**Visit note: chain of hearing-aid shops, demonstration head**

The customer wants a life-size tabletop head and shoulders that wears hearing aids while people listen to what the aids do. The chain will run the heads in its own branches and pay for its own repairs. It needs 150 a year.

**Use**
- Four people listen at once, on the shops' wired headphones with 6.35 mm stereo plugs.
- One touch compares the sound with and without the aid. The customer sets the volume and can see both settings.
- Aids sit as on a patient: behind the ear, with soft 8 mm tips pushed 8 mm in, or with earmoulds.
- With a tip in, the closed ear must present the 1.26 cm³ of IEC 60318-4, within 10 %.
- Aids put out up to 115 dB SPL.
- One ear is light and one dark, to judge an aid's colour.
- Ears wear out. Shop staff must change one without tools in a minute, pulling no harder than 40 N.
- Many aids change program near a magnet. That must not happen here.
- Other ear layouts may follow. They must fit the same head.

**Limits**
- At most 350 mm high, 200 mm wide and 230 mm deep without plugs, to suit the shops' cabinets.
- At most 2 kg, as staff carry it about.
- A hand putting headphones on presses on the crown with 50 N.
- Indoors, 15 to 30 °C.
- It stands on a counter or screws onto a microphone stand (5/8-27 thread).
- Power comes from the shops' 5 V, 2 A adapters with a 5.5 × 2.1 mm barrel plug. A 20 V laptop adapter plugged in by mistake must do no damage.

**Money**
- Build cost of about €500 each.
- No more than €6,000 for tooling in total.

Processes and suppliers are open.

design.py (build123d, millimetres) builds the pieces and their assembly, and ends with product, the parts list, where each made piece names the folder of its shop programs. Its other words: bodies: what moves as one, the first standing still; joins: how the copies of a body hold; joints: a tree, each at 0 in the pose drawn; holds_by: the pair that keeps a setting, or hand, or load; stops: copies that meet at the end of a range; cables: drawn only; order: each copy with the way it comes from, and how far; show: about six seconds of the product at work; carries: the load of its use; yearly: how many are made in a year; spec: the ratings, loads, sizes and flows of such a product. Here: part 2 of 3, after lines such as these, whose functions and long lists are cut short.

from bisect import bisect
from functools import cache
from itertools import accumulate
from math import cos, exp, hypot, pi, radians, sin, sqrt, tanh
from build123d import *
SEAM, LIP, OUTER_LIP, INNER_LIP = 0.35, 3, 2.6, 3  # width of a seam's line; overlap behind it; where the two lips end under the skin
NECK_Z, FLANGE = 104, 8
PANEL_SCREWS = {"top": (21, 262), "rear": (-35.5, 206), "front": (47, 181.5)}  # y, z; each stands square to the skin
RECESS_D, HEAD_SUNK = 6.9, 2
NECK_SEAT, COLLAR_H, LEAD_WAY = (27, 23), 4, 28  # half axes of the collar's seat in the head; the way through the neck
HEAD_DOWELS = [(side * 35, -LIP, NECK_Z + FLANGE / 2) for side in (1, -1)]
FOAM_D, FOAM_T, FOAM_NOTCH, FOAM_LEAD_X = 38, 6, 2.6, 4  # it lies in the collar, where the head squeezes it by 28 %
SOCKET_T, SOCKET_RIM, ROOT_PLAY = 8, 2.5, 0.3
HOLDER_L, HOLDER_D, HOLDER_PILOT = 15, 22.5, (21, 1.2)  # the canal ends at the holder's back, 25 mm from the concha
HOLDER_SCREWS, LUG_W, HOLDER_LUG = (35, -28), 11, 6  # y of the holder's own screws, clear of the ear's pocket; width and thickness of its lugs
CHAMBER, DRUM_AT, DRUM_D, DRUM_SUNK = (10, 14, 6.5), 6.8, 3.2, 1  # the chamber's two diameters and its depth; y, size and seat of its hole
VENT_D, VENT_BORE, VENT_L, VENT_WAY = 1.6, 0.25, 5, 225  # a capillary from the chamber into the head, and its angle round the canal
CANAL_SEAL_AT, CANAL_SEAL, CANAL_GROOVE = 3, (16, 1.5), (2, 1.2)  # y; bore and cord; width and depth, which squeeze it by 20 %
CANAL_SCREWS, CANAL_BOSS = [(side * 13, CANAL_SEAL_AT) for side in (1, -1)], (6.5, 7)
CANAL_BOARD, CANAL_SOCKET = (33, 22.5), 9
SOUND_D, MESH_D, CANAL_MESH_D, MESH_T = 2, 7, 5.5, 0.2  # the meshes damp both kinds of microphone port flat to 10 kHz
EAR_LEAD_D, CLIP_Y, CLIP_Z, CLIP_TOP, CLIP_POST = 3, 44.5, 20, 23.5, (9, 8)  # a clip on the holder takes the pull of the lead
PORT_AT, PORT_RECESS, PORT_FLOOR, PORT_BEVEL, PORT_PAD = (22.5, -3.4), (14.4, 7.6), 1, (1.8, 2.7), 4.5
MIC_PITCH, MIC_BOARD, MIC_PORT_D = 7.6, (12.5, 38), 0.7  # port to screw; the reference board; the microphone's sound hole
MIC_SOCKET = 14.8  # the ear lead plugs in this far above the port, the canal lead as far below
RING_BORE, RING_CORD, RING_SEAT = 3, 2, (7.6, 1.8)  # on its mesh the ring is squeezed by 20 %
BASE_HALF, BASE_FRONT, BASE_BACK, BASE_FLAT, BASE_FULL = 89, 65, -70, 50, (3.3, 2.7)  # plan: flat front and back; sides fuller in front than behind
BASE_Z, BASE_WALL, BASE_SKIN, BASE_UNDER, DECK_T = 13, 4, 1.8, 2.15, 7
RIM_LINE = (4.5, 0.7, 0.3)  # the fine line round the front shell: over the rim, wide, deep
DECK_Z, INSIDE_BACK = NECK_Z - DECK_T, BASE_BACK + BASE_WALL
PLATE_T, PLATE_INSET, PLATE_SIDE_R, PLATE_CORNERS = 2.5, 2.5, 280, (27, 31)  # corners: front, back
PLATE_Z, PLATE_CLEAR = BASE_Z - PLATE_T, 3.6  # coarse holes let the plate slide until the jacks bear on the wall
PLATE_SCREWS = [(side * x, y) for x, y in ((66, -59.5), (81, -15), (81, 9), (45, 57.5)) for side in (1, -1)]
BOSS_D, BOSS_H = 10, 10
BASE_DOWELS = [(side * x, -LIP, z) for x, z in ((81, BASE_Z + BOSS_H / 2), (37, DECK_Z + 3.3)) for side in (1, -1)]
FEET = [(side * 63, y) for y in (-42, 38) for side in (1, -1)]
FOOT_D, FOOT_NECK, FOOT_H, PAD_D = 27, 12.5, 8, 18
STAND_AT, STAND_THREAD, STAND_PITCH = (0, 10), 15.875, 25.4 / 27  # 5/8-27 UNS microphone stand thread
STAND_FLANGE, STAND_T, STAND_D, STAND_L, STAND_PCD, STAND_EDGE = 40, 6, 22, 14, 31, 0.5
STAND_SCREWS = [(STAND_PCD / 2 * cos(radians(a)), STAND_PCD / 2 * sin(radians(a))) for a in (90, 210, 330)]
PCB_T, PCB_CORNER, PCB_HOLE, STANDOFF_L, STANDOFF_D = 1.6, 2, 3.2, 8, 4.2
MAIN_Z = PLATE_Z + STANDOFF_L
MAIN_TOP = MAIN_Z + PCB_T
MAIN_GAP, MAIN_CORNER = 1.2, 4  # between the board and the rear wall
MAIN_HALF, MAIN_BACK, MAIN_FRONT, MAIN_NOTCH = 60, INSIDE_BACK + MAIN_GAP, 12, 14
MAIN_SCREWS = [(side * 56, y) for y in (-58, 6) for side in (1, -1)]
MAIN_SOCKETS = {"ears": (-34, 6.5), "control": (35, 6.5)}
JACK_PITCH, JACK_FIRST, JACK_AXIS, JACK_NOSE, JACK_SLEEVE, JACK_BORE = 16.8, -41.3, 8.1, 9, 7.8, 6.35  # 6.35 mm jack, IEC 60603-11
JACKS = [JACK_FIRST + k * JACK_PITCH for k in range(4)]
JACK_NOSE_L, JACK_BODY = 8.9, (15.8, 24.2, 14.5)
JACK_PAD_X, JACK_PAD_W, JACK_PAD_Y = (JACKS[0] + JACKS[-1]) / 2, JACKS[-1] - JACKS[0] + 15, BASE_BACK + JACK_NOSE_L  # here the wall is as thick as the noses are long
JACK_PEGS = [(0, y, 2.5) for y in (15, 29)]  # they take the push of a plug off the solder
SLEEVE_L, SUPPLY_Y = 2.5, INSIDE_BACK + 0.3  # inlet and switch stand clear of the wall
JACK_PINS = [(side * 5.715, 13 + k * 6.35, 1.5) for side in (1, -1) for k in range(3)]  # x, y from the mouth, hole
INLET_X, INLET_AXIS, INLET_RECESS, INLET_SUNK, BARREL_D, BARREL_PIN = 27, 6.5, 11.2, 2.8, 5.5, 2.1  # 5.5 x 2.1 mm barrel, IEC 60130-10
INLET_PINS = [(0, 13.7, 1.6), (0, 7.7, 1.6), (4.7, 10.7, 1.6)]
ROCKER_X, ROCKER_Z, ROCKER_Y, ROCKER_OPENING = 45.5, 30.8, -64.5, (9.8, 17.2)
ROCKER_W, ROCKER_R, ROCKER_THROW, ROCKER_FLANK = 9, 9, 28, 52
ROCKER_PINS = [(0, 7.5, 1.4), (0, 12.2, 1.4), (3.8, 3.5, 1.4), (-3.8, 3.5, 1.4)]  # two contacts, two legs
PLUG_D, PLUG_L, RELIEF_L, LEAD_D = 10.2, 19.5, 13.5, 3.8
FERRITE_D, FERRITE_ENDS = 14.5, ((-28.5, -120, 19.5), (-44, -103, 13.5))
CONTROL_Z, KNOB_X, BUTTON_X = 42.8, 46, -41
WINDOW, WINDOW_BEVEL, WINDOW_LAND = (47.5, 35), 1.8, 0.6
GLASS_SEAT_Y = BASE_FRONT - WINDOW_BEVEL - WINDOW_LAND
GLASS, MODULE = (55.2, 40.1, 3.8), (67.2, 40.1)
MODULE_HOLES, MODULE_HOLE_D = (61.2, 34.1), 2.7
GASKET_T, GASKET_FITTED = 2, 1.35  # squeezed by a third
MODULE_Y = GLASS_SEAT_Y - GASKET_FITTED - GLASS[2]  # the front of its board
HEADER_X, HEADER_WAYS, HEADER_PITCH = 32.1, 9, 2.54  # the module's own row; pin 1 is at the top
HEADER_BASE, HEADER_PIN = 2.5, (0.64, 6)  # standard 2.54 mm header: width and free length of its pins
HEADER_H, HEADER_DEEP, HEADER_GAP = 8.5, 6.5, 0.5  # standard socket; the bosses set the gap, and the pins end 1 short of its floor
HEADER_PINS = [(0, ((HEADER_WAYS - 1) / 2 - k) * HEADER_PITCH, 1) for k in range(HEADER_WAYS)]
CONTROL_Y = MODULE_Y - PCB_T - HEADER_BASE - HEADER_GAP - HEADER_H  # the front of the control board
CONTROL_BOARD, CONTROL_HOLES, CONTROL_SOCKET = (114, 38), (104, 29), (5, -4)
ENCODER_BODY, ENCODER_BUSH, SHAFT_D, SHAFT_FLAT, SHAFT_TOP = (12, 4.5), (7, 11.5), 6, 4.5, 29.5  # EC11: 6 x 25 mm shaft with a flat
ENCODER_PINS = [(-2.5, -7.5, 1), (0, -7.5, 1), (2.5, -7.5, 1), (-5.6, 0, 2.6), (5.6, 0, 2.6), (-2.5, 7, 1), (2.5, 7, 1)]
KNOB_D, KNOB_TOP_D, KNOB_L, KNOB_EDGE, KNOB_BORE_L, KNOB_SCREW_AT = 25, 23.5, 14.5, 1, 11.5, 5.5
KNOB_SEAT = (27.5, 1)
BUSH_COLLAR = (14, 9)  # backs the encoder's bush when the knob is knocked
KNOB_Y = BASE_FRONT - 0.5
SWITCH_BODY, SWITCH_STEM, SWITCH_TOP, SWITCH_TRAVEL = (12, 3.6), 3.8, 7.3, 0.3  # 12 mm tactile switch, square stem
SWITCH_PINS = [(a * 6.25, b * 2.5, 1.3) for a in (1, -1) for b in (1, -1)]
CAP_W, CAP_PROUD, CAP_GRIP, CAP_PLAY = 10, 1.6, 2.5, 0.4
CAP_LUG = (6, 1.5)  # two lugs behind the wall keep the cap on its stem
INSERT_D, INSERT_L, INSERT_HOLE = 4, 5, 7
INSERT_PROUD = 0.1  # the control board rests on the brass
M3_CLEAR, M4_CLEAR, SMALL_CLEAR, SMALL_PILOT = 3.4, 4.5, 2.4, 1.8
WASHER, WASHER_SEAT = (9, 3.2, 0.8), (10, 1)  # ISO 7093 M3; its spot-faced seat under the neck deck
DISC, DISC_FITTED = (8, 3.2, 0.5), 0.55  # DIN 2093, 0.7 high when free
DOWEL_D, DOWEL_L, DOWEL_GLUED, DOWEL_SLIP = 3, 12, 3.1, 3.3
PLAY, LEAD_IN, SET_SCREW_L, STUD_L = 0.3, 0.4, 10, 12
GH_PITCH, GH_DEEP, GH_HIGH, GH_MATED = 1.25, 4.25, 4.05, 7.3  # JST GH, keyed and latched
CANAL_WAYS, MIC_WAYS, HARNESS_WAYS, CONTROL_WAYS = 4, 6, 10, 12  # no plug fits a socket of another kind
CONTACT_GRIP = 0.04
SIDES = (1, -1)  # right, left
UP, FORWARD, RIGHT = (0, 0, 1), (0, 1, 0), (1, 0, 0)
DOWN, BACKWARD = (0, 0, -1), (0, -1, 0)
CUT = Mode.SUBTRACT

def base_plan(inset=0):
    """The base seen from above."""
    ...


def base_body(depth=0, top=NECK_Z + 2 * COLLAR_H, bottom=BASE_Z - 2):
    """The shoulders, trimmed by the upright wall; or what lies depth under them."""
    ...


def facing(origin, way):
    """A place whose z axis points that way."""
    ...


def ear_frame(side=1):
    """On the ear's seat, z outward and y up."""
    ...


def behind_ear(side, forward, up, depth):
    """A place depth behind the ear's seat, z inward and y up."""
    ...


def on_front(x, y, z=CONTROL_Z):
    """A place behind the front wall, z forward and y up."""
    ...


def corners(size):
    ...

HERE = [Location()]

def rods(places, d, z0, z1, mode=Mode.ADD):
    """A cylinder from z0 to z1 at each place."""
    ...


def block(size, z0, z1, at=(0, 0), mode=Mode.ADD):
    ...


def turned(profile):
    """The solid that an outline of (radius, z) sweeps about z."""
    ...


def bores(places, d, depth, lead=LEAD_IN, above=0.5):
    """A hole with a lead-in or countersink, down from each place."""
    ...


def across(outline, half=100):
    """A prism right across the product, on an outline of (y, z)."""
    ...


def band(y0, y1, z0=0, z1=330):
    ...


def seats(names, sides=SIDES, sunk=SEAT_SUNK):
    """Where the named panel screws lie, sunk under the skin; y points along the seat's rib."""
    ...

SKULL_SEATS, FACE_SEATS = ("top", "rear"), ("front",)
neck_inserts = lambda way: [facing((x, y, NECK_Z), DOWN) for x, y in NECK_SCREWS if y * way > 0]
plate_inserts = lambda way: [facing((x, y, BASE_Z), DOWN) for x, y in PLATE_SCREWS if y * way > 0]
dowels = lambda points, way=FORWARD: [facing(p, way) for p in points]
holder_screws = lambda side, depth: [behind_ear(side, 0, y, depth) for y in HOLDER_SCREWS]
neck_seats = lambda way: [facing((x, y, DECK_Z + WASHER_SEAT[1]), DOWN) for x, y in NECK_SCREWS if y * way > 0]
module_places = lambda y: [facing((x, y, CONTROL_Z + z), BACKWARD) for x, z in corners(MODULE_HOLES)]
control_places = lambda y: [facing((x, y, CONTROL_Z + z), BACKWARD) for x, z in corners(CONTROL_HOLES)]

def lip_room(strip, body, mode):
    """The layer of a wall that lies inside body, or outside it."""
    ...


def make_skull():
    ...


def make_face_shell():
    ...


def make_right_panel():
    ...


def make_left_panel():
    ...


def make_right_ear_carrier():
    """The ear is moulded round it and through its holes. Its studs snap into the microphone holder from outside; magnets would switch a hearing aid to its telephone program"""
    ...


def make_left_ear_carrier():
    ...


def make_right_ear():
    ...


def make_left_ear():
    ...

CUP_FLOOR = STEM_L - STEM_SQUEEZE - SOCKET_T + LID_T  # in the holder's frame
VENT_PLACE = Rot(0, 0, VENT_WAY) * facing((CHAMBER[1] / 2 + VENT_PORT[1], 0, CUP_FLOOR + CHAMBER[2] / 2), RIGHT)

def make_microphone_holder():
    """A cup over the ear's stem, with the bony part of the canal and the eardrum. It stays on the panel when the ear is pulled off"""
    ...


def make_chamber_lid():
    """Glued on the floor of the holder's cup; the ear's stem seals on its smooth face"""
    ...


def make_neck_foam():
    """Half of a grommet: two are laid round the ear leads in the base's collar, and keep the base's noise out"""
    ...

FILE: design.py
# ================================================================ base
@cache
def base_shell():
    """Both halves in one: wall, shoulders, neck deck with its collar, and the bosses of the bottom plate."""
    with BuildPart() as room:
        add(base_body(BASE_WALL, DECK_Z))
        rods([Pos(x, y) for x, y in PLATE_SCREWS if abs(y) > 20], BOSS_D, 0, BASE_Z + BOSS_H, CUT)
        for side in SIDES:
            with BuildSketch():
                with Locations((side * (BASE_HALF - 4), -LIP)):
                    RectangleRounded(19, 34, 4.5)
            extrude(amount=BASE_Z + BOSS_H, mode=CUT)
    with BuildPart() as shell:
        add(base_body(0, NECK_Z - SEAM, BASE_Z))
        add(room.part, mode=CUT)
        # the head stands on a land, which leaves the line of the neck seam open; the collar centres it
        with BuildSketch(Plane.XY.offset(NECK_Z)):
            RectangleRounded(74, 52, 14)
        extrude(amount=-1)
        collar = [r - PLAY for r in NECK_SEAT]
        with BuildSketch(Plane.XY.offset(NECK_Z)):
            Ellipse(*collar)
        extrude(amount=COLLAR_H - 1)
        for lift, less in ((COLLAR_H - 1, 0), (COLLAR_H, 1)):
            with BuildSketch(Plane.XY.offset(NECK_Z + lift)):
                Ellipse(*(r - less for r in collar))
        loft()
        bores([Pos(0, 0, NECK_Z + COLLAR_H)], FOAM_D, COLLAR_H, 0.8)
        rods(HERE, LEAD_WAY, DECK_Z - 1, NECK_Z + 1, CUT)
        rods(neck_seats(1) + neck_seats(-1), WASHER_SEAT[0], 0, WASHER_SEAT[1] + 0.5, CUT)
        bores(neck_seats(1) + neck_seats(-1), M3_CLEAR, DECK_T, 0.2, 0.1)
        bores(plate_inserts(1) + plate_inserts(-1), INSERT_D, INSERT_HOLE)
        with Locations(plate_inserts(1) + plate_inserts(-1)):  # a pointed roof keeps support out of each hole
            add(turned([(0, -INSERT_HOLE), (INSERT_D / 2, -INSERT_HOLE), (0, -INSERT_HOLE - INSERT_D / 2)]), mode=CUT)
    return shell.part


def make_rear_shell():
    with BuildPart() as shell:
        add(base_shell())
        add(band(-SEAM / 2, 130), mode=CUT)
        add(lip_room(band(-LIP, 2), base_body(BASE_SKIN), Mode.INTERSECT), mode=CUT)
        bores(dowels(BASE_DOWELS), DOWEL_GLUED, DOWEL_L / 2)
        # headphone jacks, whose shoulders bear on a pad and whose noses lie in it; power inlet; rocker
        block((JACK_PAD_W, JACK_NOSE_L - BASE_WALL / 2), BASE_Z, MAIN_TOP + JACK_BODY[2] + 1, (JACK_PAD_X, (JACK_PAD_Y + INSIDE_BACK - BASE_WALL / 2) / 2))
        bores([facing((x, JACK_PAD_Y, MAIN_TOP + JACK_AXIS), FORWARD) for x in JACKS], JACK_NOSE + 2 * PLAY, JACK_NOSE_L - 1, 0.8)
        bores([facing((x, BASE_BACK, MAIN_TOP + JACK_AXIS), BACKWARD) for x in JACKS], JACK_NOSE + 2 * PLAY, BASE_WALL / 2, 0.5)
        inlet = [facing((INLET_X, BASE_BACK, MAIN_TOP + INLET_AXIS), BACKWARD)]
        bores(inlet, INLET_RECESS, INLET_SUNK, 0.3)
        rods(inlet, BARREL_D + 1.5, 0, -BASE_WALL - 1, CUT)
        block((ROCKER_OPENING[0], BASE_WALL + 2), ROCKER_Z - ROCKER_OPENING[1] / 2, ROCKER_Z + ROCKER_OPENING[1] / 2, (ROCKER_X, INSIDE_BACK - BASE_WALL / 2), CUT)
    return shell.part


def make_front_shell():
    inside = BASE_FRONT - BASE_WALL
    with BuildPart() as shell:
        add(base_shell())
        add(band(-100, -LIP), mode=CUT)
        add(lip_room(band(-LIP - 2, SEAM / 2), base_body(BASE_UNDER), CUT), mode=CUT)
        bores(dowels(BASE_DOWELS, BACKWARD), DOWEL_SLIP, DOWEL_L / 2 + 1)
        over, wide, deep = RIM_LINE
        extrude(Pos(0, 0, BASE_Z + over) * (base_plan(-1) - base_plan(deep)), amount=wide / 2, both=True, mode=CUT)
        # bosses of the display and of the control board
        rods(module_places(MODULE_Y), 6.5, 0, MODULE_Y - inside - 1)
        rods(control_places(CONTROL_Y), BOSS_D - 1, -INSERT_PROUD, CONTROL_Y - inside - 1)
        bores(module_places(MODULE_Y), SMALL_PILOT, 5.8, 0.2)
        bores(control_places(CONTROL_Y + INSERT_PROUD), INSERT_D, INSERT_HOLE)
        # display: a pocket for the glass behind a bevelled window
        with BuildSketch(Plane(on_front(0, GLASS_SEAT_Y))):
            Rectangle(GLASS[0] + 2 * PLAY, GLASS[1] + 2 * PLAY)
        extrude(amount=MODULE_Y - GLASS_SEAT_Y, mode=CUT)
        for y, grown in ((GLASS_SEAT_Y, 0), (GLASS_SEAT_Y + WINDOW_LAND, 0), (BASE_FRONT, 2 * WINDOW_BEVEL)):
            with BuildSketch(Plane(on_front(0, y))):
                Rectangle(WINDOW[0] + grown, WINDOW[1] + grown)
        loft(ruled=True, mode=CUT)
        # knob and button
        rods([on_front(KNOB_X, BASE_FRONT)], KNOB_SEAT[0], -KNOB_SEAT[1], 1, CUT)
        collar = [facing((KNOB_X, inside - BUSH_COLLAR[1], CONTROL_Z), BACKWARD)]
        rods(collar, BUSH_COLLAR[0], 0, -BUSH_COLLAR[1] - 1)
        bores(collar, ENCODER_BUSH[0] + 2 * PLAY, BUSH_COLLAR[1] + BASE_WALL)
        with BuildSketch(Plane(on_front(BUTTON_X, inside - 1))):
            RectangleRounded(CAP_W + 2 * CAP_PLAY, CAP_W + 2 * CAP_PLAY, 1.2)
        extrude(amount=BASE_WALL + 2, mode=CUT)
    return shell.part


def make_display_gasket():
    """A foam frame that cushions the glass and keeps dust out"""
    with BuildPart() as gasket:
        with BuildSketch():
            RectangleRounded(*GLASS[:2], 1)
            RectangleRounded(WINDOW[0] + 1, WINDOW[1] + 1, 1, mode=CUT)
        extrude(amount=GASKET_T)
    return gasket.part


def plate_holes():
    """x, y and diameter of each hole in the bottom plate."""
    stand_x, stand_y = STAND_AT
    return [*[(x, y, PLATE_CLEAR) for x, y in PLATE_SCREWS], *[(x, y, M4_CLEAR) for x, y in FEET], *[(x, y, STANDOFF_D) for x, y in MAIN_SCREWS],
            *[(stand_x + x, stand_y + y, M3_CLEAR) for x, y in STAND_SCREWS], (stand_x, stand_y, STAND_D + PLAY)]


def make_bottom_plate():
    with BuildPart() as plate:
        with BuildSketch() as outline:
            with Locations((0, (BASE_FRONT + BASE_BACK) / 2)):
                Rectangle(2 * BASE_HALF, BASE_FRONT - BASE_BACK - 2 * PLATE_INSET)
            for side in SIDES:
                with Locations((side * (BASE_HALF - PLATE_INSET - PLATE_SIDE_R), 2.5)):
                    with Locations(Rot(0, 0, 90)):
                        Circle(PLATE_SIDE_R, mode=Mode.INTERSECT)
            for end, radius in zip((-1, 0), PLATE_CORNERS):
                fillet(outline.vertices().group_by(Axis.Y)[end], radius)
            for x, y, d in plate_holes():
                with Locations((x, y)):
                    Circle(d / 2, mode=CUT)
        extrude(amount=PLATE_T)
    return plate.part


def make_stand_socket():
    """Its flange lies under the bottom plate; z = 0 is the face that rests on the stand."""
    with BuildPart() as socket:
        rods(HERE, STAND_FLANGE, 0, STAND_T)
        rods(HERE, STAND_D, STAND_T, STAND_L)
        rods(HERE, STAND_THREAD, 0, STAND_L, CUT)
        chamfer([socket.faces().sort_by(Axis.Z)[k].outer_wire().edge() for k in (0, -1)], STAND_EDGE)
        bores([Pos(0, 0, STAND_L), Rot(180, 0, 0)], STAND_THREAD, 1, 0.3)
        rods([Pos(*p) for p in STAND_SCREWS], 3, 0, STAND_T, CUT)
    return socket.part


def make_foot_pad():
    with BuildPart() as pad:
        rods(HERE, PAD_D, 0, PLATE_Z - FOOT_H)
        chamfer(pad.faces().sort_by(Axis.Z)[0].edges(), 0.5)
        rods(HERE, M4_CLEAR, 0, PLATE_Z - FOOT_H, CUT)
    return pad.part


def make_knob():
    with BuildPart() as knob:
        add(turned([(0, 0), (KNOB_D / 2, 0), (KNOB_TOP_D / 2, KNOB_L), (0, KNOB_L)]))
        fillet(knob.faces().sort_by(Axis.Z)[-1].edges(), KNOB_EDGE)
        bores([Rot(180, 0, 0)], SHAFT_D, KNOB_BORE_L - 0.5, 0.3)
        rods(HERE, SHAFT_D - 0.2, 0, KNOB_BORE_L, CUT)  # the drill goes on under the reamer
        rods([facing((0, 0, KNOB_SCREW_AT), BACKWARD)], 3, 0, KNOB_D, CUT)  # set screw on the flat, from below
    return knob.part


def make_button_cap():
    """z = 0 is the top of the switch's stem."""
    top = BASE_FRONT + CAP_PROUD - CONTROL_Y - SWITCH_TOP
    with BuildPart() as cap:
        with BuildSketch(Plane.XY.offset(-CAP_GRIP)):
            RectangleRounded(CAP_W, CAP_W, 1)
        extrude(amount=top + CAP_GRIP)
        chamfer(cap.faces().sort_by(Axis.Z)[-1].edges(), 0.4)
        wide, reach = CAP_LUG
        ramp = top - CAP_PROUD - BASE_WALL
        add(across([(s * (CAP_W / 2 + out), z) for s in SIDES for out, z in [(reach, -CAP_GRIP), (reach, ramp - reach), (0, ramp)][::s]], wide / 2))
        block((SWITCH_STEM - 0.05,) * 2, -CAP_GRIP, 0, mode=CUT)
    return cap.part


# ================================================================ boards
def main_pins():
    """x, y and hole of each lead and peg of the parts in the rear wall."""
    parts = [*[(x, BASE_BACK, JACK_PINS + JACK_PEGS) for x in JACKS], (INLET_X, SUPPLY_Y, INLET_PINS), (ROCKER_X, SUPPLY_Y, ROCKER_PINS)]
    return [(x0 + x, y0 + y, d) for x0, y0, pins in parts for x, y, d in pins]


def control_pins():
    return [(x0 - x, y, d) for x0, pins in ((KNOB_X, ENCODER_PINS), (BUTTON_X, SWITCH_PINS), (HEADER_X, HEADER_PINS)) for x, y, d in pins]


def drilled(holes):
    for d in {d for _, _, d in holes}:
        with Locations([(x, y) for x, y, size in holes if size == d]):
            Circle(d / 2, mode=CUT)


def make_main_board():
    with BuildPart() as board:
        with BuildSketch():
            with Locations((0, (MAIN_FRONT + MAIN_BACK) / 2)):
                RectangleRounded(2 * MAIN_HALF, MAIN_FRONT - MAIN_BACK, MAIN_CORNER)
            with Locations((JACK_PAD_X, BASE_BACK)):
                RectangleRounded(JACK_PAD_W + 2 * MAIN_GAP, 2 * (JACK_NOSE_L + MAIN_GAP), MAIN_GAP, mode=CUT)
            with Locations(STAND_AT):
                Circle(MAIN_NOTCH, mode=CUT)
            drilled([*main_pins(), *[(x, y, PCB_HOLE) for x, y in MAIN_SCREWS]])
        extrude(amount=PCB_T)
    return board.part


def make_control_board():
    """Its top, with the socket and the small parts, faces the rear."""
    with BuildPart() as board:
        with BuildSketch():
            RectangleRounded(*CONTROL_BOARD, PCB_CORNER)
            drilled([*control_pins(), *[(x, y, PCB_HOLE) for x, y in corners(CONTROL_HOLES)]])
        extrude(amount=PCB_T)
    return board.part


def make_microphone_board():
    """Behind the reference port; the origin is the sound hole."""
    with BuildPart() as board:
        with BuildSketch():
            RectangleRounded(*MIC_BOARD, PCB_CORNER)
            drilled([(0, 0, MIC_PORT_D), *[(0, s * MIC_PITCH, SMALL_CLEAR) for s in SIDES]])
        extrude(amount=PCB_T)
    return board.part


def make_canal_board():
    """It is the end wall of the canal; the origin is the sound hole"""
    with BuildPart() as board:
        with BuildSketch():
            with Locations((0, CANAL_SEAL_AT)):
                RectangleRounded(*CANAL_BOARD, PCB_CORNER)
            drilled([(0, 0, MIC_PORT_D), *[(x, y, SMALL_CLEAR) for x, y in CANAL_SCREWS]])
        extrude(amount=PCB_T)
    return board.part


# ================================================================ bought parts
def leads(pins):
    for x, y, d in pins:
        rods([Pos(x, y)], d - 0.2, 0.2, -PCB_T - 1.4)


def hex_socket(across_flats, top, depth):
    with BuildSketch(Plane.XY.offset(top)) as key:
        RegularPolygon(across_flats / 2, 6, major_radius=False)
    extrude(key.sketch, amount=-depth, mode=CUT)


def shank(d, length):
    return [(d / 2, 0.1 * d - length), (0.4 * d, -length), (0, -length)]


def make_countersunk_screw(length):
    with BuildPart() as screw:
        add(turned([(0, 0), (3.36, 0), (1.5, -1.86), *shank(3, length)]))
        hex_socket(2, 0, 1.3)
    return screw.part


def make_button_screw(length):
    with BuildPart() as screw:
        add(turned([(0, 1.65), (1.3, 1.65), (2.2, 1.1), (2.85, 0.25), (2.85, 0), (1.5, 0), *shank(3, length)]))
        hex_socket(2, 1.65, 1.05)
    return screw.part


def make_tapping_screw(length):
    with BuildPart() as screw:
        add(turned([(0, 1.8), (1.4, 1.8), (2.1, 1.05), (2.1, 0), (1.1, 0), (1.1, 1.76 - length), (0.2, -length), (0, -length)]))
        for size in ((2.2, 0.5), (0.5, 2.2)):
            block(size, 0.8, 1.8, mode=CUT)
    return screw.part


def make_set_screw():
    with BuildPart() as screw:
        add(turned([(0, 0), (1.5, 0), *shank(3, SET_SCREW_L)]))
        hex_socket(1.5, 0, 2)
    return screw.part


def make_tube(d, bore, z0, z1):
    with BuildPart() as tube:
        rods(HERE, d, z0, z1)
        rods(HERE, bore, z0, z1, CUT)
    return tube.part


def make_disc_spring():
    (d, bore, t), rise = DISC, DISC_FITTED - DISC[2]
    return turned([(bore / 2, rise), (d / 2, 0), (d / 2, t), (bore / 2, t + rise)])


def make_dowel():
    r = DOWEL_D / 2
    return turned([(0, 0), (r - 0.3, 0), (r, 0.3), (r, DOWEL_L - 0.3), (r - 0.3, DOWEL_L), (0, DOWEL_L)])


def make_nut():
    with BuildPart() as nut:
        with BuildSketch():
            RegularPolygon(3.5, 6, major_radius=False)
            Circle(2, mode=CUT)
        extrude(amount=3.2)
        add(turned([(2, 3.2), (3.3, 3.2), (2.8, 5), (2, 5)]))  # the collar of the nylon ring
    return nut.part


def make_o_ring(bore, cord):
    with BuildPart() as seal:
        Torus((bore + cord) / 2, cord / 2)
    return seal.part


def make_mesh(d):
    with BuildPart() as mesh:
        rods(HERE, d, 0, MESH_T)
    return mesh.part


def make_foot():
    rim, neck = FOOT_D / 2, FOOT_NECK / 2
    return turned([(0, 1.2), (rim - 3, 0), (rim, 0), (rim, 1), (neck + 1.5, 2.8), (neck, 3.8), (neck, FOOT_H), (2, FOOT_H), (2, FOOT_H + STUD_L - 0.4), (1.6, FOOT_H + STUD_L), (0, FOOT_H + STUD_L)])


def make_jack():
    """The origin lies on the board, under the mouth."""
    mouth = [facing((0, 0, JACK_AXIS), FORWARD)]
    with BuildPart() as jack:
        block(JACK_BODY[:2], 0, JACK_BODY[2], (0, JACK_NOSE_L + JACK_BODY[1] / 2))
        rods(mouth, JACK_NOSE, 0, JACK_NOSE_L + 1)
        rods(mouth, JACK_SLEEVE, 0, SLEEVE_L, CUT)
        rods(mouth, JACK_BORE, 0, 31.5, CUT)
        leads(JACK_PINS)
        for x, y, d in JACK_PEGS:
            rods([Pos(x, y)], d - 0.05, 0.2, -PCB_T - 0.6)
    return jack.part


def make_inlet():
    mouth = [facing((0, 0, INLET_AXIS), FORWARD)]
    with BuildPart() as inlet:
        block((9, 14.4), 0, 11, (0, 7.2))
        block((1.4, 3), 0, 4, (4.7, 10.7))
        rods(mouth, BARREL_D - CONTACT_GRIP, 0, 9.5, CUT)
        rods(mouth, BARREL_PIN - 0.1, 1.5, 9.5)
        leads(INLET_PINS)
    return inlet.part


def make_power_plug():
    """z = 0 is its shoulder; the barrel points to -z."""
    r, lead = PLUG_D / 2, LEAD_D / 2
    ribs = [(r - 1 - 0.3 * k - 0.7 * sunk, PLUG_L + 3 * k + z) for k in range(4) for sunk, z in ((0, 0), (0, 2), (1, 2), (1, 3))]
    end = PLUG_L + RELIEF_L
    return turned([(BARREL_PIN / 2, -9.5), (BARREL_D / 2 - 0.3, -9.5), (BARREL_D / 2, -9.2), (BARREL_D / 2, 0), (r, 0), (r, PLUG_L - 1), *ribs, (lead + 0.6, end), (0, end), (0, -0.5), (BARREL_PIN / 2, -0.5)])


def make_ferrite():
    length = (Vector(FERRITE_ENDS[1]) - Vector(FERRITE_ENDS[0])).length
    r, lead = FERRITE_D / 2, LEAD_D / 2
    half = [(lead, 0), (4.2, 0), (4.2, 1.5), (r - 0.6, 1.5), (r, 2.2), *[(r - sunk, length / 2 - at + dz) for at in (3, 1) for sunk, dz in ((0, -0.5), (0.4, 0), (0, 0.5))]]
    with BuildPart() as ferrite:
        add(turned([*half, *[(x, length - z) for x, z in half[::-1]]]))
        for s in SIDES:
            for z in (0, length - 6):
                block((3, 1.4), z, z + 6, (s * (r - 1), 0), CUT)
        rods([Rot(0, 0, a) * facing((r, 0, length / 2 + s * 5.5), RIGHT) for a in range(45, 360, 90) for s in SIDES], 1.3, -1, 1, CUT)
    return ferrite.part

def swung(r, angle):
    """y, z of a point of the rocker, angle above the way straight out of the wall."""
    return (-r * cos(radians(angle)), r * sin(radians(angle)))


def sector(r, low, high, half):
    with BuildPart() as part:
        with BuildSketch(Plane.YZ):
            with BuildLine():
                Polyline(swung(r, low), (0, 0), swung(r, high))
                ThreePointArc(swung(r, low), swung(r, (low + high) / 2), swung(r, high))
            make_face()
        extrude(amount=half, both=True)
    return part.part


def make_rocker_switch():
    """The origin lies on the board, under the front face."""
    pivot, reach = Pos(0, ROCKER_Y - SUPPLY_Y, ROCKER_Z - MAIN_TOP), ROCKER_FLANK + ROCKER_THROW / 2
    with BuildPart() as switch:
        block((ROCKER_W + 2.6, 14), 0, 2 * (ROCKER_Z - MAIN_TOP) - 0.6, (0, 7))
        add(pivot * sector(ROCKER_R + PLAY, -reach, reach, ROCKER_W / 2 + 0.1), mode=CUT)
        rods([pivot * Rot(0, 90, 0)], 4.2, -ROCKER_W / 2 - 0.1, ROCKER_W / 2 + 0.1, CUT)
        rods([pivot * Rot(0, 90, 0)], 1.6, -ROCKER_W, ROCKER_W, CUT)
        leads(ROCKER_PINS)
    return switch.part


def make_rocker():
    """About its pivot, with the upper half pressed in: on."""
    lean, face = ROCKER_THROW / 2, ROCKER_Y - BASE_BACK + 0.2
    tip = sqrt(ROCKER_R**2 - face**2)
    mid, low = swung(face / cos(radians(lean)), lean), Vector(0, -face, -tip).rotate(Axis.X, -ROCKER_THROW)
    with BuildPart() as rocker:
        add(sector(ROCKER_R, lean - ROCKER_FLANK, lean + ROCKER_FLANK, ROCKER_W / 2))
        add(across([(-face, tip + 1), mid, (2 * low.Y - mid[0], 2 * low.Z - mid[1]), (-3 * ROCKER_R, tip + 1)]), mode=CUT)
        rods([Rot(0, 90, 0)], 4, -ROCKER_W / 2, ROCKER_W / 2)
        rods([Rot(0, 90, 0)], 1.5, -ROCKER_W / 2 - 1.2, ROCKER_W / 2 + 1.2)
    return rocker.part


def make_encoder():
    with BuildPart() as encoder:
        block((ENCODER_BODY[0],) * 2, 0, ENCODER_BODY[1])
        block((7, 16.4), 0, 1.5, (0, -0.2))
        block((14, 3), 0, 1.5)
        rods(HERE, ENCODER_BUSH[0], 0, ENCODER_BUSH[1])
        rods(HERE, SHAFT_D + 0.06, 1, ENCODER_BUSH[1], CUT)
        rods(HERE, 9.2, 1, 3.05, CUT)
        leads(ENCODER_PINS)
    return encoder.part


def make_encoder_shaft():
    with BuildPart() as shaft:
        add(turned([(0, 1), (4.5, 1), (4.5, 3), (SHAFT_D / 2 - 0.02, 3), (SHAFT_D / 2 - 0.02, SHAFT_TOP - 0.4), (SHAFT_D / 2 - 0.4, SHAFT_TOP), (0, SHAFT_TOP)]))
        block((SHAFT_D, SHAFT_D), SHAFT_TOP - 10, SHAFT_TOP, (0, -SHAFT_FLAT), CUT)
    return shaft.part


def make_tactile_switch():
    wide, high = SWITCH_BODY
    with BuildPart() as switch:
        block((wide, wide), 0, high)
        block((wide + 2, 6.5), 0, 1.2)
        block((8.2, 8.2), 2 - SWITCH_TRAVEL, 3, mode=CUT)
        block((SWITCH_STEM + 0.1,) * 2, 3, high, mode=CUT)
        leads(SWITCH_PINS)
    return switch.part


def make_switch_stem():
    with BuildPart() as plunger:
        block((8.1, 8.1), 2, 3)
        block((SWITCH_STEM,) * 2, 3, SWITCH_TOP)
    return plunger.part


def make_display_glass():
    with BuildPart() as glass:
        block(GLASS[:2], 0, GLASS[2])
    return glass.part


def make_display_board():
    """z = 0 is its front; the pin header stands on its back."""
    with BuildPart() as board:
        with BuildSketch():
            RectangleRounded(*MODULE, 1.5)
            drilled([(x, y, MODULE_HOLE_D) for x, y in corners(MODULE_HOLES)])
        extrude(amount=-PCB_T)
        block((HEADER_PITCH, HEADER_WAYS * HEADER_PITCH), -PCB_T, -PCB_T - HEADER_BASE, (-HEADER_X, 0))
        for _, y, _ in HEADER_PINS:
            block((HEADER_PIN[0],) * 2, 1.4, -PCB_T - HEADER_BASE - HEADER_PIN[1], (-HEADER_X, y))
    return board.part


def make_display_socket():
    with BuildPart() as socket:
        block((HEADER_PITCH, HEADER_WAYS * HEADER_PITCH + 0.5), 0, HEADER_H)
        bores([Pos(0, y, HEADER_H) for _, y, _ in HEADER_PINS], 1, 1, 0.5)
        for _, y, _ in HEADER_PINS:
            block((HEADER_PIN[0],) * 2, HEADER_H - HEADER_DEEP, HEADER_H, (0, y), CUT)
        leads(HEADER_PINS)
    return socket.part


def plug_nose(ways, more, mode=Mode.ADD):
    """The part of a GH plug that enters its socket, with the rib that keys it."""
    block((GH_PITCH * (ways + 1) + more, 2.6 + more), 1, GH_HIGH, (0, 0.1), mode)
    block((2, 1), 1, GH_HIGH, (0, 1.5), mode)


def make_socket(ways):
    with BuildPart() as socket:
        block((GH_PITCH * (ways - 1) + 4.5, GH_DEEP), 0, GH_HIGH, (0, 0.4))
        plug_nose(ways, 0, CUT)
    return socket.part


def make_plug(ways):
    with BuildPart() as plug:
        plug_nose(ways, CONTACT_GRIP)
        block((GH_PITCH * (ways + 1) + 0.8, GH_DEEP - 0.2), GH_HIGH, GH_MATED, (0, 0.4))
    return plug.part


# ================================================================ where the small parts go
# Each list holds, copy by copy, the piece that it goes into and its place, z the way it comes from.
def into(host, places):
    return [(host, place) for place in places]


PANELS, EARS, CARRIERS = ("Right panel-1", "Left panel-1"), ("Right ear-1", "Left ear-1"), ("Right ear carrier-1", "Left ear carrier-1")
HOLDERS, MIC_BOARDS, CANAL_BOARDS = ((f"{name}-1", f"{name}-2") for name in ("Microphone holder", "Microphone board", "Canal board"))
MAIN, CONTROL, PLATE, FRONT, REAR = "Main board-1", "Control board-1", "Bottom plate-1", "Front shell-1", "Rear shell-1"
MAIN_PLACE, CONTROL_PLACE = Pos(0, 0, MAIN_Z), Pos(0, CONTROL_Y, CONTROL_Z) * Plane.XZ.location
STAND_PLACE = Pos(*STAND_AT, PLATE_Z - STAND_T)
INLET_MOUTH = facing((INLET_X, BASE_BACK + INLET_SUNK, MAIN_TOP + INLET_AXIS), BACKWARD)
FERRITE_WAY = (Vector(FERRITE_ENDS[1]) - Vector(FERRITE_ENDS[0])).normalized()

HOLDER_PLACES = [behind_ear(side, 0, 0, SOCKET_T) for side in SIDES]
MICS = [(panel, behind_ear(side, *PORT_AT, PORT_PAD)) for side, panel in zip(SIDES, PANELS)]
CANALS = [(holder, place * Pos(0, 0, HOLDER_L)) for holder, place in zip(HOLDERS, HOLDER_PLACES)]
LIDS = [(holder, place * Pos(0, 0, CUP_FLOOR) * Rot(180, 0, 0)) for holder, place in zip(HOLDERS, HOLDER_PLACES)]
VENTS = [(holder, place * VENT_PLACE) for holder, place in zip(HOLDERS, HOLDER_PLACES)]
MESHES = [(host, place * Pos(0, 0, -RING_SEAT[1])) for host, place in MICS]
RINGS = [(host, place * Pos(0, 0, (MESH_T - RING_SEAT[1]) / 2)) for host, place in MICS]
CANAL_MESHES = [  # over the eardrum's hole, and under the microphone's
    *[(host, place * Pos(0, DRUM_AT, -DRUM_SUNK)) for host, place in CANALS],
    *[(board, place * Rot(180, 0, 0)) for board, (_, place) in zip(CANAL_BOARDS, CANALS)],
]
CANAL_RINGS = [(host, place * Pos(0, CANAL_SEAL_AT, -CANAL_GROOVE[1] / 2)) for host, place in CANALS]
MAIN_JACKS = {name: Pos(x, y, MAIN_TOP) for name, (x, y) in MAIN_SOCKETS.items()}
SOCKETS = [(board, place * Pos(0, MIC_SOCKET, PCB_T)) for board, (_, place) in zip(MIC_BOARDS, MICS)]
CANAL_SOCKETS = [
    *[(board, place * Pos(0, -MIC_SOCKET, PCB_T)) for board, (_, place) in zip(MIC_BOARDS, MICS)],
    *[(board, place * Pos(0, CANAL_SOCKET, PCB_T)) for board, (_, place) in zip(CANAL_BOARDS, CANALS)],
]
WIDE_SOCKETS = [(MAIN, MAIN_JACKS["control"]), (CONTROL, CONTROL_PLACE * Pos(*CONTROL_SOCKET, PCB_T))]

INSERTS = [
    *into("Skull-1", seats(SKULL_SEATS) + neck_inserts(-1)),
    *into("Face-1", seats(FACE_SEATS) + neck_inserts(1)),
    *[(panel, place) for side, panel in zip(SIDES, PANELS) for place in holder_screws(side, SOCKET_T)],
    *into(FRONT, plate_inserts(1) + control_places(CONTROL_Y)),
    *into(REAR, plate_inserts(-1)),
]
DOWELS = [(host, place * Pos(0, 0, -DOWEL_L / 2)) for host, points in (("Skull-1", HEAD_DOWELS), (REAR, BASE_DOWELS)) for place in dowels(points)]
SUNK_SCREWS = into("panels", seats(PANEL_SCREWS, sunk=HEAD_SUNK))
WASHERS = [
    *into("neck", neck_seats(-1) + neck_seats(1)),
    *[(panel, place) for side, panel in zip(SIDES, PANELS) for place in holder_screws(side, SOCKET_T + HOLDER_LUG)],
]
DISCS = [(host, place * Pos(0, 0, WASHER[2])) for host, place in WASHERS]
LONG_SCREWS = [(host, place * Pos(0, 0, DISC_FITTED)) for host, place in DISCS]
SHORT_SCREWS = [
    *into(PLATE, [facing((x, y, PLATE_Z), DOWN) for x, y in PLATE_SCREWS]),
    *into("stand", [Pos(*STAND_AT, BASE_Z) * Pos(x, y) for x, y in STAND_SCREWS]),
    *into(MAIN, [Pos(x, y, MAIN_TOP) for x, y in MAIN_SCREWS]),
    *into(CONTROL, control_places(CONTROL_Y - PCB_T)),
]
TAPPING_SCREWS = [
    *[(host, place * Pos(0, s * MIC_PITCH, PCB_T)) for host, place in MICS for s in SIDES],
    *[(host, place * Pos(x, y, PCB_T)) for host, place in CANALS for x, y in CANAL_SCREWS],
    *into(FRONT, module_places(MODULE_Y - PCB_T)),
]

if __name__ == "__main__":
    insert, standoff = make_tube(INSERT_D, 3, -INSERT_L, 0), make_tube(STANDOFF_D, 3, 0, STANDOFF_L)
    holder, mic_board, canal_board, foam = make_microphone_holder(), make_microphone_board(), make_canal_board(), make_neck_foam()
    mesh, canal_mesh, o_ring, canal_ring = make_mesh(MESH_D), make_mesh(CANAL_MESH_D), make_o_ring(RING_BORE, RING_CORD), make_o_ring(*CANAL_SEAL)
    socket, plug, wide_socket, wide_plug = make_socket(MIC_WAYS), make_plug(MIC_WAYS), make_socket(CONTROL_WAYS), make_plug(CONTROL_WAYS)
    canal_socket, canal_plug = make_socket(CANAL_WAYS), make_plug(CANAL_WAYS)
    sunk_screw, long_screw, short_screw = make_countersunk_screw(10), make_button_screw(12), make_button_screw(8)
    tapping_screw, dowel, washer, disc = make_tapping_screw(6.5), make_dowel(), make_tube(*WASHER[:2], 0, WASHER[2]), make_disc_spring()
    lid, vent = make_chamber_lid(), make_tube(VENT_D, VENT_BORE, 0, VENT_L)
    foot, pad, nut, jack, sleeve = make_foot(), make_foot_pad(), make_nut(), make_jack(), make_tube(JACK_SLEEVE, JACK_BORE, 0, SLEEVE_L)
    assembly = Compound(children=[
        Location() * make_skull(),  # Skull-1
        Location() * make_face_shell(),  # Face-1
        Location() * make_right_panel(),  # Right panel-1
        Location() * make_left_panel(),  # Left panel-1
        ear_frame(1) * make_right_ear(),  # Right ear-1
        ear_frame(-1) * make_left_ear(),  # Left ear-1
        ear_frame(1) * make_right_ear_carrier(),  # Right ear carrier-1
        ear_frame(-1) * make_left_ear_carrier(),  # Left ear carrier-1
        *[place * holder for place in HOLDER_PLACES],  # Microphone holder
        *[place * lid for _, place in LIDS],  # Chamber lid
        *[place * vent for _, place in VENTS],  # Static vent
        *[place * mic_board for _, place in MICS],  # Microphone board
        *[place * mesh for _, place in MESHES],  # Mesh
        *[place * o_ring for _, place in RINGS],  # Microphone seal
        *[place * canal_board for _, place in CANALS],  # Canal board
        *[place * canal_mesh for _, place in CANAL_MESHES],  # Canal mesh
        *[place * canal_ring for _, place in CANAL_RINGS],  # Canal seal
        *[Pos(0, 0, NECK_Z) * Rot(0, 0, turn) * foam for turn in (0, 180)],  # Neck foam
        Location() * make_rear_shell(),  # Rear shell-1
        Location() * make_front_shell(),  # Front shell-1
        Pos(0, 0, PLATE_Z) * make_bottom_plate(),  # Bottom plate-1
        STAND_PLACE * make_stand_socket(),  # Stand socket-1
        *[Pos(x, y) * foot for x, y in FEET],  # Foot
        *[Pos(x, y, FOOT_H) * pad for x, y in FEET],  # Foot pad
        *[Pos(x, y, BASE_Z) * nut for x, y in FEET],  # Foot nut
        *[Pos(x, y, PLATE_Z) * standoff for x, y in MAIN_SCREWS],  # Standoff
        MAIN_PLACE * make_main_board(),  # Main board-1
        *[Pos(x, BASE_BACK, MAIN_TOP) * jack for x in JACKS],  # Jack
        *[facing((x, BASE_BACK, MAIN_TOP + JACK_AXIS), FORWARD) * sleeve for x in JACKS],  # Jack sleeve
        Pos(INLET_X, SUPPLY_Y, MAIN_TOP) * make_inlet(),  # Power inlet-1
        Pos(ROCKER_X, SUPPLY_Y, MAIN_TOP) * make_rocker_switch(),  # Power switch-1
        Pos(ROCKER_X, ROCKER_Y, ROCKER_Z) * make_rocker(),  # Rocker-1
        INLET_MOUTH * make_power_plug(),  # Power plug-1
        facing(FERRITE_ENDS[0], FERRITE_WAY) * make_ferrite(),  # Ferrite-1
        CONTROL_PLACE * make_control_board(),  # Control board-1
        on_front(KNOB_X, CONTROL_Y) * make_encoder(),  # Encoder-1
        on_front(KNOB_X, CONTROL_Y) * make_encoder_shaft(),  # Encoder shaft-1
        on_front(KNOB_X, KNOB_Y) * make_knob(),  # Knob-1
        facing((KNOB_X, KNOB_Y + KNOB_SCREW_AT, CONTROL_Z + SHAFT_D / 2 - SHAFT_FLAT - SET_SCREW_L), DOWN) * make_set_screw(),  # Set screw-1
        on_front(BUTTON_X, CONTROL_Y) * make_tactile_switch(),  # Source switch-1
        on_front(BUTTON_X, CONTROL_Y) * make_switch_stem(),  # Switch stem-1
        on_front(BUTTON_X, CONTROL_Y + SWITCH_TOP) * make_button_cap(),  # Button cap-1
        on_front(0, GLASS_SEAT_Y - GASKET_T) * make_display_gasket(),  # Display gasket-1
        on_front(0, MODULE_Y) * make_display_glass(),  # Display glass-1
        on_front(0, MODULE_Y) * make_display_board(),  # Display board-1
        on_front(HEADER_X, CONTROL_Y) * make_display_socket(),  # Display socket-1
        *[place * socket for _, place in SOCKETS],  # Microphone socket
        *[place * plug for _, place in SOCKETS],  # Microphone plug
        *[place * canal_socket for _, place in CANAL_SOCKETS],  # Canal socket
        *[place * canal_plug for _, place in CANAL_SOCKETS],  # Canal plug
        MAIN_JACKS["ears"] * make_socket(HARNESS_WAYS),  # Harness socket-1
        MAIN_JACKS["ears"] * make_plug(HARNESS_WAYS),  # Harness plug-1
        *[place * wide_socket for _, place in WIDE_SOCKETS],  # Control socket
        *[place * wide_plug for _, place in WIDE_SOCKETS],  # Control plug
        *[place * insert for _, place in INSERTS],  # Insert
        *[place * dowel for _, place in DOWELS],  # Dowel
        *[place * sunk_screw for _, place in SUNK_SCREWS],  # Panel screw
        *[place * long_screw for _, place in LONG_SCREWS],  # Long screw
        *[place * disc for _, place in DISCS],  # Disc spring
        *[place * washer for _, place in WASHERS],  # Wide washer
        *[place * short_screw for _, place in SHORT_SCREWS],  # Short screw
        *[place * tapping_screw for _, place in TAPPING_SCREWS],  # Tapping screw
    ])


# ================================================================ joins, order and leads
def copies(name, count):
    return [f"{name}-{k}" for k in range(1, count + 1)]


def xyz(vector):
    return [round(v, 3) for v in vector]


def joined(name, places, how):
    return [[f"{name}-{k}", host, how] for k, (host, _) in enumerate(places, 1)]


def put(names, way=UP, travel=25):
    return {"put": [names] if isinstance(names, str) else names, "from": xyz(way), "travel": travel}


def fit(name, places, *hosts, travel=15):
    """A step for each copy that goes into one of hosts."""
    return [put(f"{name}-{k}", Plane(place).z_dir, travel) for k, (host, place) in enumerate(places, 1) if host in hosts]


def group(name, first, *steps):
    return {"group": name, "steps": [{"put": [first]}, *steps]}


def screwed(host):
    """The long screws of a host, each on a disc spring and a wide washer."""
    return [*fit("Wide washer", WASHERS, host), *fit("Disc spring", DISCS, host), *fit("Long screw", LONG_SCREWS, host)]


def panel_steps(k):
    """Builds the right (0) or the left (1) panel with both its microphones, and the ear for it."""
    panel, carrier, holder, mic_board, canal_board = (names[k] for names in (PANELS, CARRIERS, HOLDERS, MIC_BOARDS, CANAL_BOARDS))
    inward = Plane(HOLDER_PLACES[k]).z_dir
    return [
        group(carrier, carrier, put(EARS[k], -inward, 35)),
        group(mic_board, mic_board, *fit("Microphone socket", SOCKETS, mic_board), *fit("Canal socket", CANAL_SOCKETS, mic_board)),
        group(canal_board, canal_board, *fit("Canal socket", CANAL_SOCKETS, canal_board), *fit("Canal mesh", CANAL_MESHES, canal_board)),
        group(
            holder, holder, *fit("Chamber lid", LIDS, holder), *fit("Static vent", VENTS, holder), *fit("Canal mesh", CANAL_MESHES, holder),
            *fit("Canal seal", CANAL_RINGS, holder), put(f"@{canal_board}", inward), *fit("Tapping screw", TAPPING_SCREWS, holder),
        ),
        group(
            panel, panel, *fit("Insert", INSERTS, panel), *fit("Mesh", MESHES, panel), *fit("Microphone seal", RINGS, panel), put(f"@{mic_board}", inward),
            *fit("Tapping screw", TAPPING_SCREWS, panel), put(f"@{holder}", inward), *screwed(panel),
            *fit("Canal plug", CANAL_SOCKETS, mic_board, canal_board), *fit("Microphone plug", SOCKETS, mic_board),
        ),
    ]


def lead(d, start, *way, end):
    """A lead from the back of one plug to the back of another, by way of points with their headings."""
    ends = [((place * Pos(0, 0, GH_MATED)).position, Plane(place).z_dir * out) for place, out in ((start, 1), (end, -1))]
    return {"d": d, "finish": "black rubber", "through": [["bust", xyz(at), xyz(Vector(heading).normalized())] for at, heading in (ends[0], *way, ends[1])]}


def ear_leads(k):
    """One branch of the harness, and the canal lead. A loop under the neck foam lets the plate be lowered, and one above it lets the panel lie on the table."""
    side = SIDES[k]
    in_base = [((x + side * FOAM_LEAD_X, y, z), heading) for (x, y, z), heading in HARNESS_LOOP]
    in_head = [((side * FOAM_LEAD_X, 0, NECK_Z + 24), UP), ((side * 10, 42, 215), UP), ((side * 14, 0, 285), BACKWARD), ((side * 24, -38, 262), DOWN),
               *[(behind_ear(side, s * CLIP_POST[0] / 2, CLIP_Y, SOCKET_T + CLIP_Z).position, FORWARD) for s in (-1, 1)]]
    behind_canal = (behind_ear(side, 11, -4, 47).position, (0, -0.8, 1))
    return [lead(EAR_LEAD_D, MAIN_JACKS["ears"] * Pos(side * FOAM_LEAD_X, 0), *in_base, *in_head, end=SOCKETS[k][1]),
            lead(EAR_LEAD_D, CANAL_SOCKETS[k][1], behind_canal, end=CANAL_SOCKETS[k + 2][1])]


HARNESS_LOOP = [((-34, -13, 44), BACKWARD), ((-31, -32, 58), UP), ((-26, -18, 71), FORWARD), ((-12, 20, 58), FORWARD), ((-6, 33, 71), UP), ((-2, 20, 84), BACKWARD), ((0, 0, DECK_Z + 2), UP)]
CONTROL_LOOP = [((35, -14, 48), BACKWARD), ((19, -34, 48), (-1, 0, 0)), ((3, -14, 45), FORWARD)]  # slack to lower the plate and reach the plug
POWER_LEAD = [
    ((INLET_MOUTH * Pos(0, 0, PLUG_L + RELIEF_L)).position, BACKWARD), ((4, -123, 26), (-1, -0.25, -0.12)),
    (FERRITE_ENDS[0], FERRITE_WAY), (FERRITE_ENDS[1], FERRITE_WAY), ((-53, -86, 7), (0, 1, -0.4)), ((-44, -60, LEAD_D / 2), (0.3, 1, 0)), ((-40, -10, LEAD_D / 2), FORWARD),
]

GREY = "#a3adb3 plastic"
ENCODER, TACTILE, ROCKER = "rotary encoder EC11, 24 detents, flatted shaft 6 x 25", "tactile switch 12 x 12 x 7.3, 2.5 N", "rocker switch for boards, right angle, 24 V 3 A"
DISPLAY, JACK = "2.2 inch TFT display module CR2013-MI2120 (ILI9341), 320 x 240, SPI, 9-pin header, 3.3 V 0.2 W", "stereo jack socket 6.35 mm for boards, plain 9 mm nose, two pegs"


def made(folder, material="PLA", finish=GREY, **more):
    return {"folder": folder, "material": material, "finish": finish, **more}


def bought(name, grams, finish="black plastic", material="PA6", **more):
    return {"bought": name, "finish": finish, "material": material, "grams": grams, **more}


def thread(d, pitch, start, end, male=False):
    return {"male": male, "d": d, "pitch": pitch, "from": list(start), "to": list(end)}


product = {
    "name": "Listening head",
    "yearly": 150,
    "pieces": {
        "Skull": made("skull"),
        "Face": made("face"),
        "Right panel": made("right_panel"),
        "Left panel": made("left_panel"),
        "Right ear": made("right_ear", "silicone", "#3f2a1e plastic"),
        "Left ear": made("left_ear", "silicone", "#e3a085 plastic"),
        "Right ear carrier": made("right_ear_carrier", "PA12", "dark grey plastic"),
        "Left ear carrier": made("left_ear_carrier", "PA12", "dark grey plastic"),
        "Microphone holder": made("microphone_holder", "PA12", "dark grey plastic"),
        "Chamber lid": made("chamber_lid", "acrylic", "clear"),
        "Neck foam": made("neck_foam", "foam", "dark grey plastic"),
        "Rear shell": made("rear_shell"),
        "Front shell": made("front_shell"),
        "Display gasket": made("display_gasket", "foam", "black plastic"),
        "Bottom plate": made("bottom_plate", "steel DC01", "black paint"),
        "Stand socket": made("stand_socket", "brass C360", "brass"),
        "Foot pad": made("foot_pad"),
        "Knob": made("knob", "aluminium 6061-T6", "black anodised"),
        "Button cap": made("button_cap", finish="white plastic"),
        "Main board": made("main_board", "FR4", "green plastic"),
        "Control board": made("control_board", "FR4", "green plastic"),
        "Microphone board": made("microphone_board", "FR4", "green plastic"),
        "Canal board": made("canal_board", "FR4", "green plastic"),
        "Mesh": bought("acoustic mesh disc 7 mm, 800 rayl, with a closed adhesive rim", 0.01, material="fabric"),
        "Canal mesh": bought("acoustic mesh disc 5.5 mm, 260 rayl, with a closed adhesive rim", 0.01, material="fabric"),
        "Static vent": bought("stainless capillary tube 1.6 x 0.25 bore, cut to 5 mm", 0.08, "stainless steel", "stainless steel 316"),
        "Microphone seal": {"bought": "ORING 3x2"},
        "Canal seal": {"bought": "ORING 16x1.5"},
        "Foot": bought("suction foot 27 mm with M4 stud", 4, "black rubber", "PVC", threads=[thread(4, 0.7, (0, 0, FOOT_H), (0, 0, FOOT_H + STUD_L), True)]),
        "Foot nut": {"bought": "ISO10511 M4"},
        "Standoff": {"bought": "STANDOFF M3x8"},
        "Jack": bought(JACK, 6),
        "Jack sleeve": bought(JACK, 0.3, "nickel", "brass C360"),
        "Power inlet": bought("DC barrel socket 5.5 x 2.1 for boards, 2.5 A", 2),
        "Power switch": bought(ROCKER, 3),
        "Rocker": bought(ROCKER, 1),
        "Power plug": bought("DC barrel plug 5.5 x 2.1 on the lead of a 5 V 2 A mains adapter", 5, material="PVC"),
        "Ferrite": bought("moulded ferrite sleeve on the adapter's lead", 10, material="PVC"),
        "Encoder": bought(ENCODER, 3, "zinc steel", "zinc"),
        "Encoder shaft": bought(ENCODER, 2, "aluminium", "aluminium 6061-T6"),
        "Set screw": {"bought": "ISO4026 M3x10", "finish": "blackened steel"},
        "Source switch": bought(TACTILE, 0.8),
        "Switch stem": bought(TACTILE, 0.2),
        "Display glass": bought(DISPLAY, 14, "#0c0d10 plastic", "glass"),
        "Display board": bought(DISPLAY, 10, "blue plastic", "FR4"),
        "Display socket": bought("pin socket 1 x 9, 2.54 mm, 8.5 mm high", 0.8),
        "Microphone socket": bought("JST GH socket BM06B, 6 ways", 0.2, "ivory plastic"),
        "Microphone plug": bought("JST GH plug GHR-06V, 6 ways", 0.2, "white plastic"),
        "Canal socket": bought("JST GH socket BM04B, 4 ways", 0.2, "ivory plastic"),
        "Canal plug": bought("JST GH plug GHR-04V, 4 ways", 0.1, "white plastic"),
        "Harness socket": bought("JST GH socket BM10B, 10 ways", 0.3, "ivory plastic"),
        "Harness plug": bought("JST GH plug GHR-10V, 10 ways", 0.3, "white plastic"),
        "Control socket": bought("JST GH socket BM12B, 12 ways", 0.4, "ivory plastic"),
        "Control plug": bought("JST GH plug GHR-12V, 12 ways", 0.3, "white plastic"),
        "Insert": {"bought": "INSERT M3x5"},
        "Dowel": {"bought": "ISO2338 3x12"},
        "Panel screw": {"bought": "ISO10642 M3x10", "finish": "blackened steel"},
        "Long screw": {"bought": "ISO7380 M3x12"},
        "Disc spring": bought("disc spring DIN 2093 8 x 3.2 x 0.5, 0.7 high when free", 0.17, "blackened steel", "spring steel"),
        "Wide washer": bought("wide washer ISO 7093 M3, 9 x 3.2 x 0.8", 0.35, "zinc steel", "mild steel S235"),
        "Short screw": {"bought": "ISO7380 M3x8", "finish": "blackened steel"},
        "Tapping screw": {"bought": "TAPPING 2.2x6.5"},
    },
    "bodies": {"bust": [REAR], "knob": ["Knob-1", "Encoder shaft-1", "Set screw-1"], "button": ["Button cap-1", "Switch stem-1"], "rocker": ["Rocker-1"]},
    "joins": [
        *joined("Insert", INSERTS, "press"),  # knurled, and melted in with a hot tip
        *[[ear, carrier, "overmould"] for ear, carrier in zip(EARS, CARRIERS)],
        *[[carrier, holder, "snap"] for carrier, holder in zip(CARRIERS, HOLDERS)],
        *joined("Chamber lid", LIDS, "glue"), *joined("Static vent", VENTS, "glue"),
        *joined("Dowel", DOWELS, "glue"), *joined("Mesh", MESHES, "glue"), *joined("Canal mesh", CANAL_MESHES, "glue"),
        *joined("Microphone socket", SOCKETS, "solder"), *joined("Canal socket", CANAL_SOCKETS, "solder"), *joined("Control socket", WIDE_SOCKETS, "solder"),
        *[[plug, socket, "press"] for kind, count in (("Microphone", 2), ("Canal", 4), ("Harness", 1), ("Control", 2))
          for plug, socket in zip(copies(f"{kind} plug", count), copies(f"{kind} socket", count))],  # each GH plug is held by its own latch
        *[[part, MAIN, "solder"] for part in (*copies("Jack", 4), "Power inlet-1", "Power switch-1", "Harness socket-1")],
        *[[part, CONTROL, "solder"] for part in ("Encoder-1", "Source switch-1", "Display socket-1")],
        *[[standoff, PLATE, "press"] for standoff in copies("Standoff", 4)],  # self-clinching, in bare holes: they tie the plate to ground
        ["Button cap-1", "Switch stem-1", "press"],  # only pushed on; its lugs keep it there
        ["Face-1", "Skull-1", "glue"], ["Display gasket-1", FRONT, "glue"],
        ["Power plug-1", "Power inlet-1", "press"],  # held by the inlet's contact spring
    ],
    "joints": [
        {"name": "volume", "type": "hinge", "on": "bust", "moves": "knob", "at": [KNOB_X, KNOB_Y, CONTROL_Z], "axis": list(BACKWARD), "holds_by": ["Encoder-1", "Encoder shaft-1"]},
        {"name": "source", "type": "slide", "on": "bust", "moves": "button", "at": [BUTTON_X, CONTROL_Y, CONTROL_Z], "axis": list(BACKWARD), "range": [0, SWITCH_TRAVEL]},
        {"name": "power", "type": "hinge", "on": "bust", "moves": "rocker", "at": [ROCKER_X, ROCKER_Y, ROCKER_Z], "axis": list(RIGHT), "range": [0, ROCKER_THROW], "holds_by": ["Power switch-1", "Rocker-1"]},
    ],
    "stops": [
        *[{"joint": "source", "at": at, "between": ["Switch stem-1", "Source switch-1"]} for at in (0, SWITCH_TRAVEL)],
        *[{"joint": "power", "at": at, "between": ["Rocker-1", "Power switch-1"]} for at in (0, ROCKER_THROW)],
    ],
    # Rails: +5V, from the 2 A mains adapter by the power lead, through a 1.1 A fuse, rocker, diode and a pass transistor, which
    #   cuts a wrong adapter off from 5.7 V and bears 24 V; it feeds the four headphone amplifiers (0.3 A).
    #   +3V3, 0.2 A, from an AP7361C, for processor, clock, display and controls.
    #   +3.3VA, 40 mA, from an AP2112K, for converter and microphones.
    # Right reference and canal microphones (PDM, 130 dB SPL): processor's SAI input D1, by the harness's right branch (four cores and a shield, tagged red) and the right canal lead.
    # Left reference and canal microphones: SAI input D2, by the left branch (tagged blue) and the left canal lead.
    # Volume encoder: timer 2's inputs; source button: a port pin; display: SPI 1; all by the control lead.
    # There is no motor, brake or stop button: the rocker cuts every rail.
    "cables": [
        *ear_leads(0), *ear_leads(1),
        lead(4, WIDE_SOCKETS[0][1], *CONTROL_LOOP, end=WIDE_SOCKETS[1][1]),
        {"d": LEAD_D, "finish": "black rubber", "through": [["bust", xyz(at), xyz(Vector(heading).normalized())] for at, heading in POWER_LEAD]},
    ],
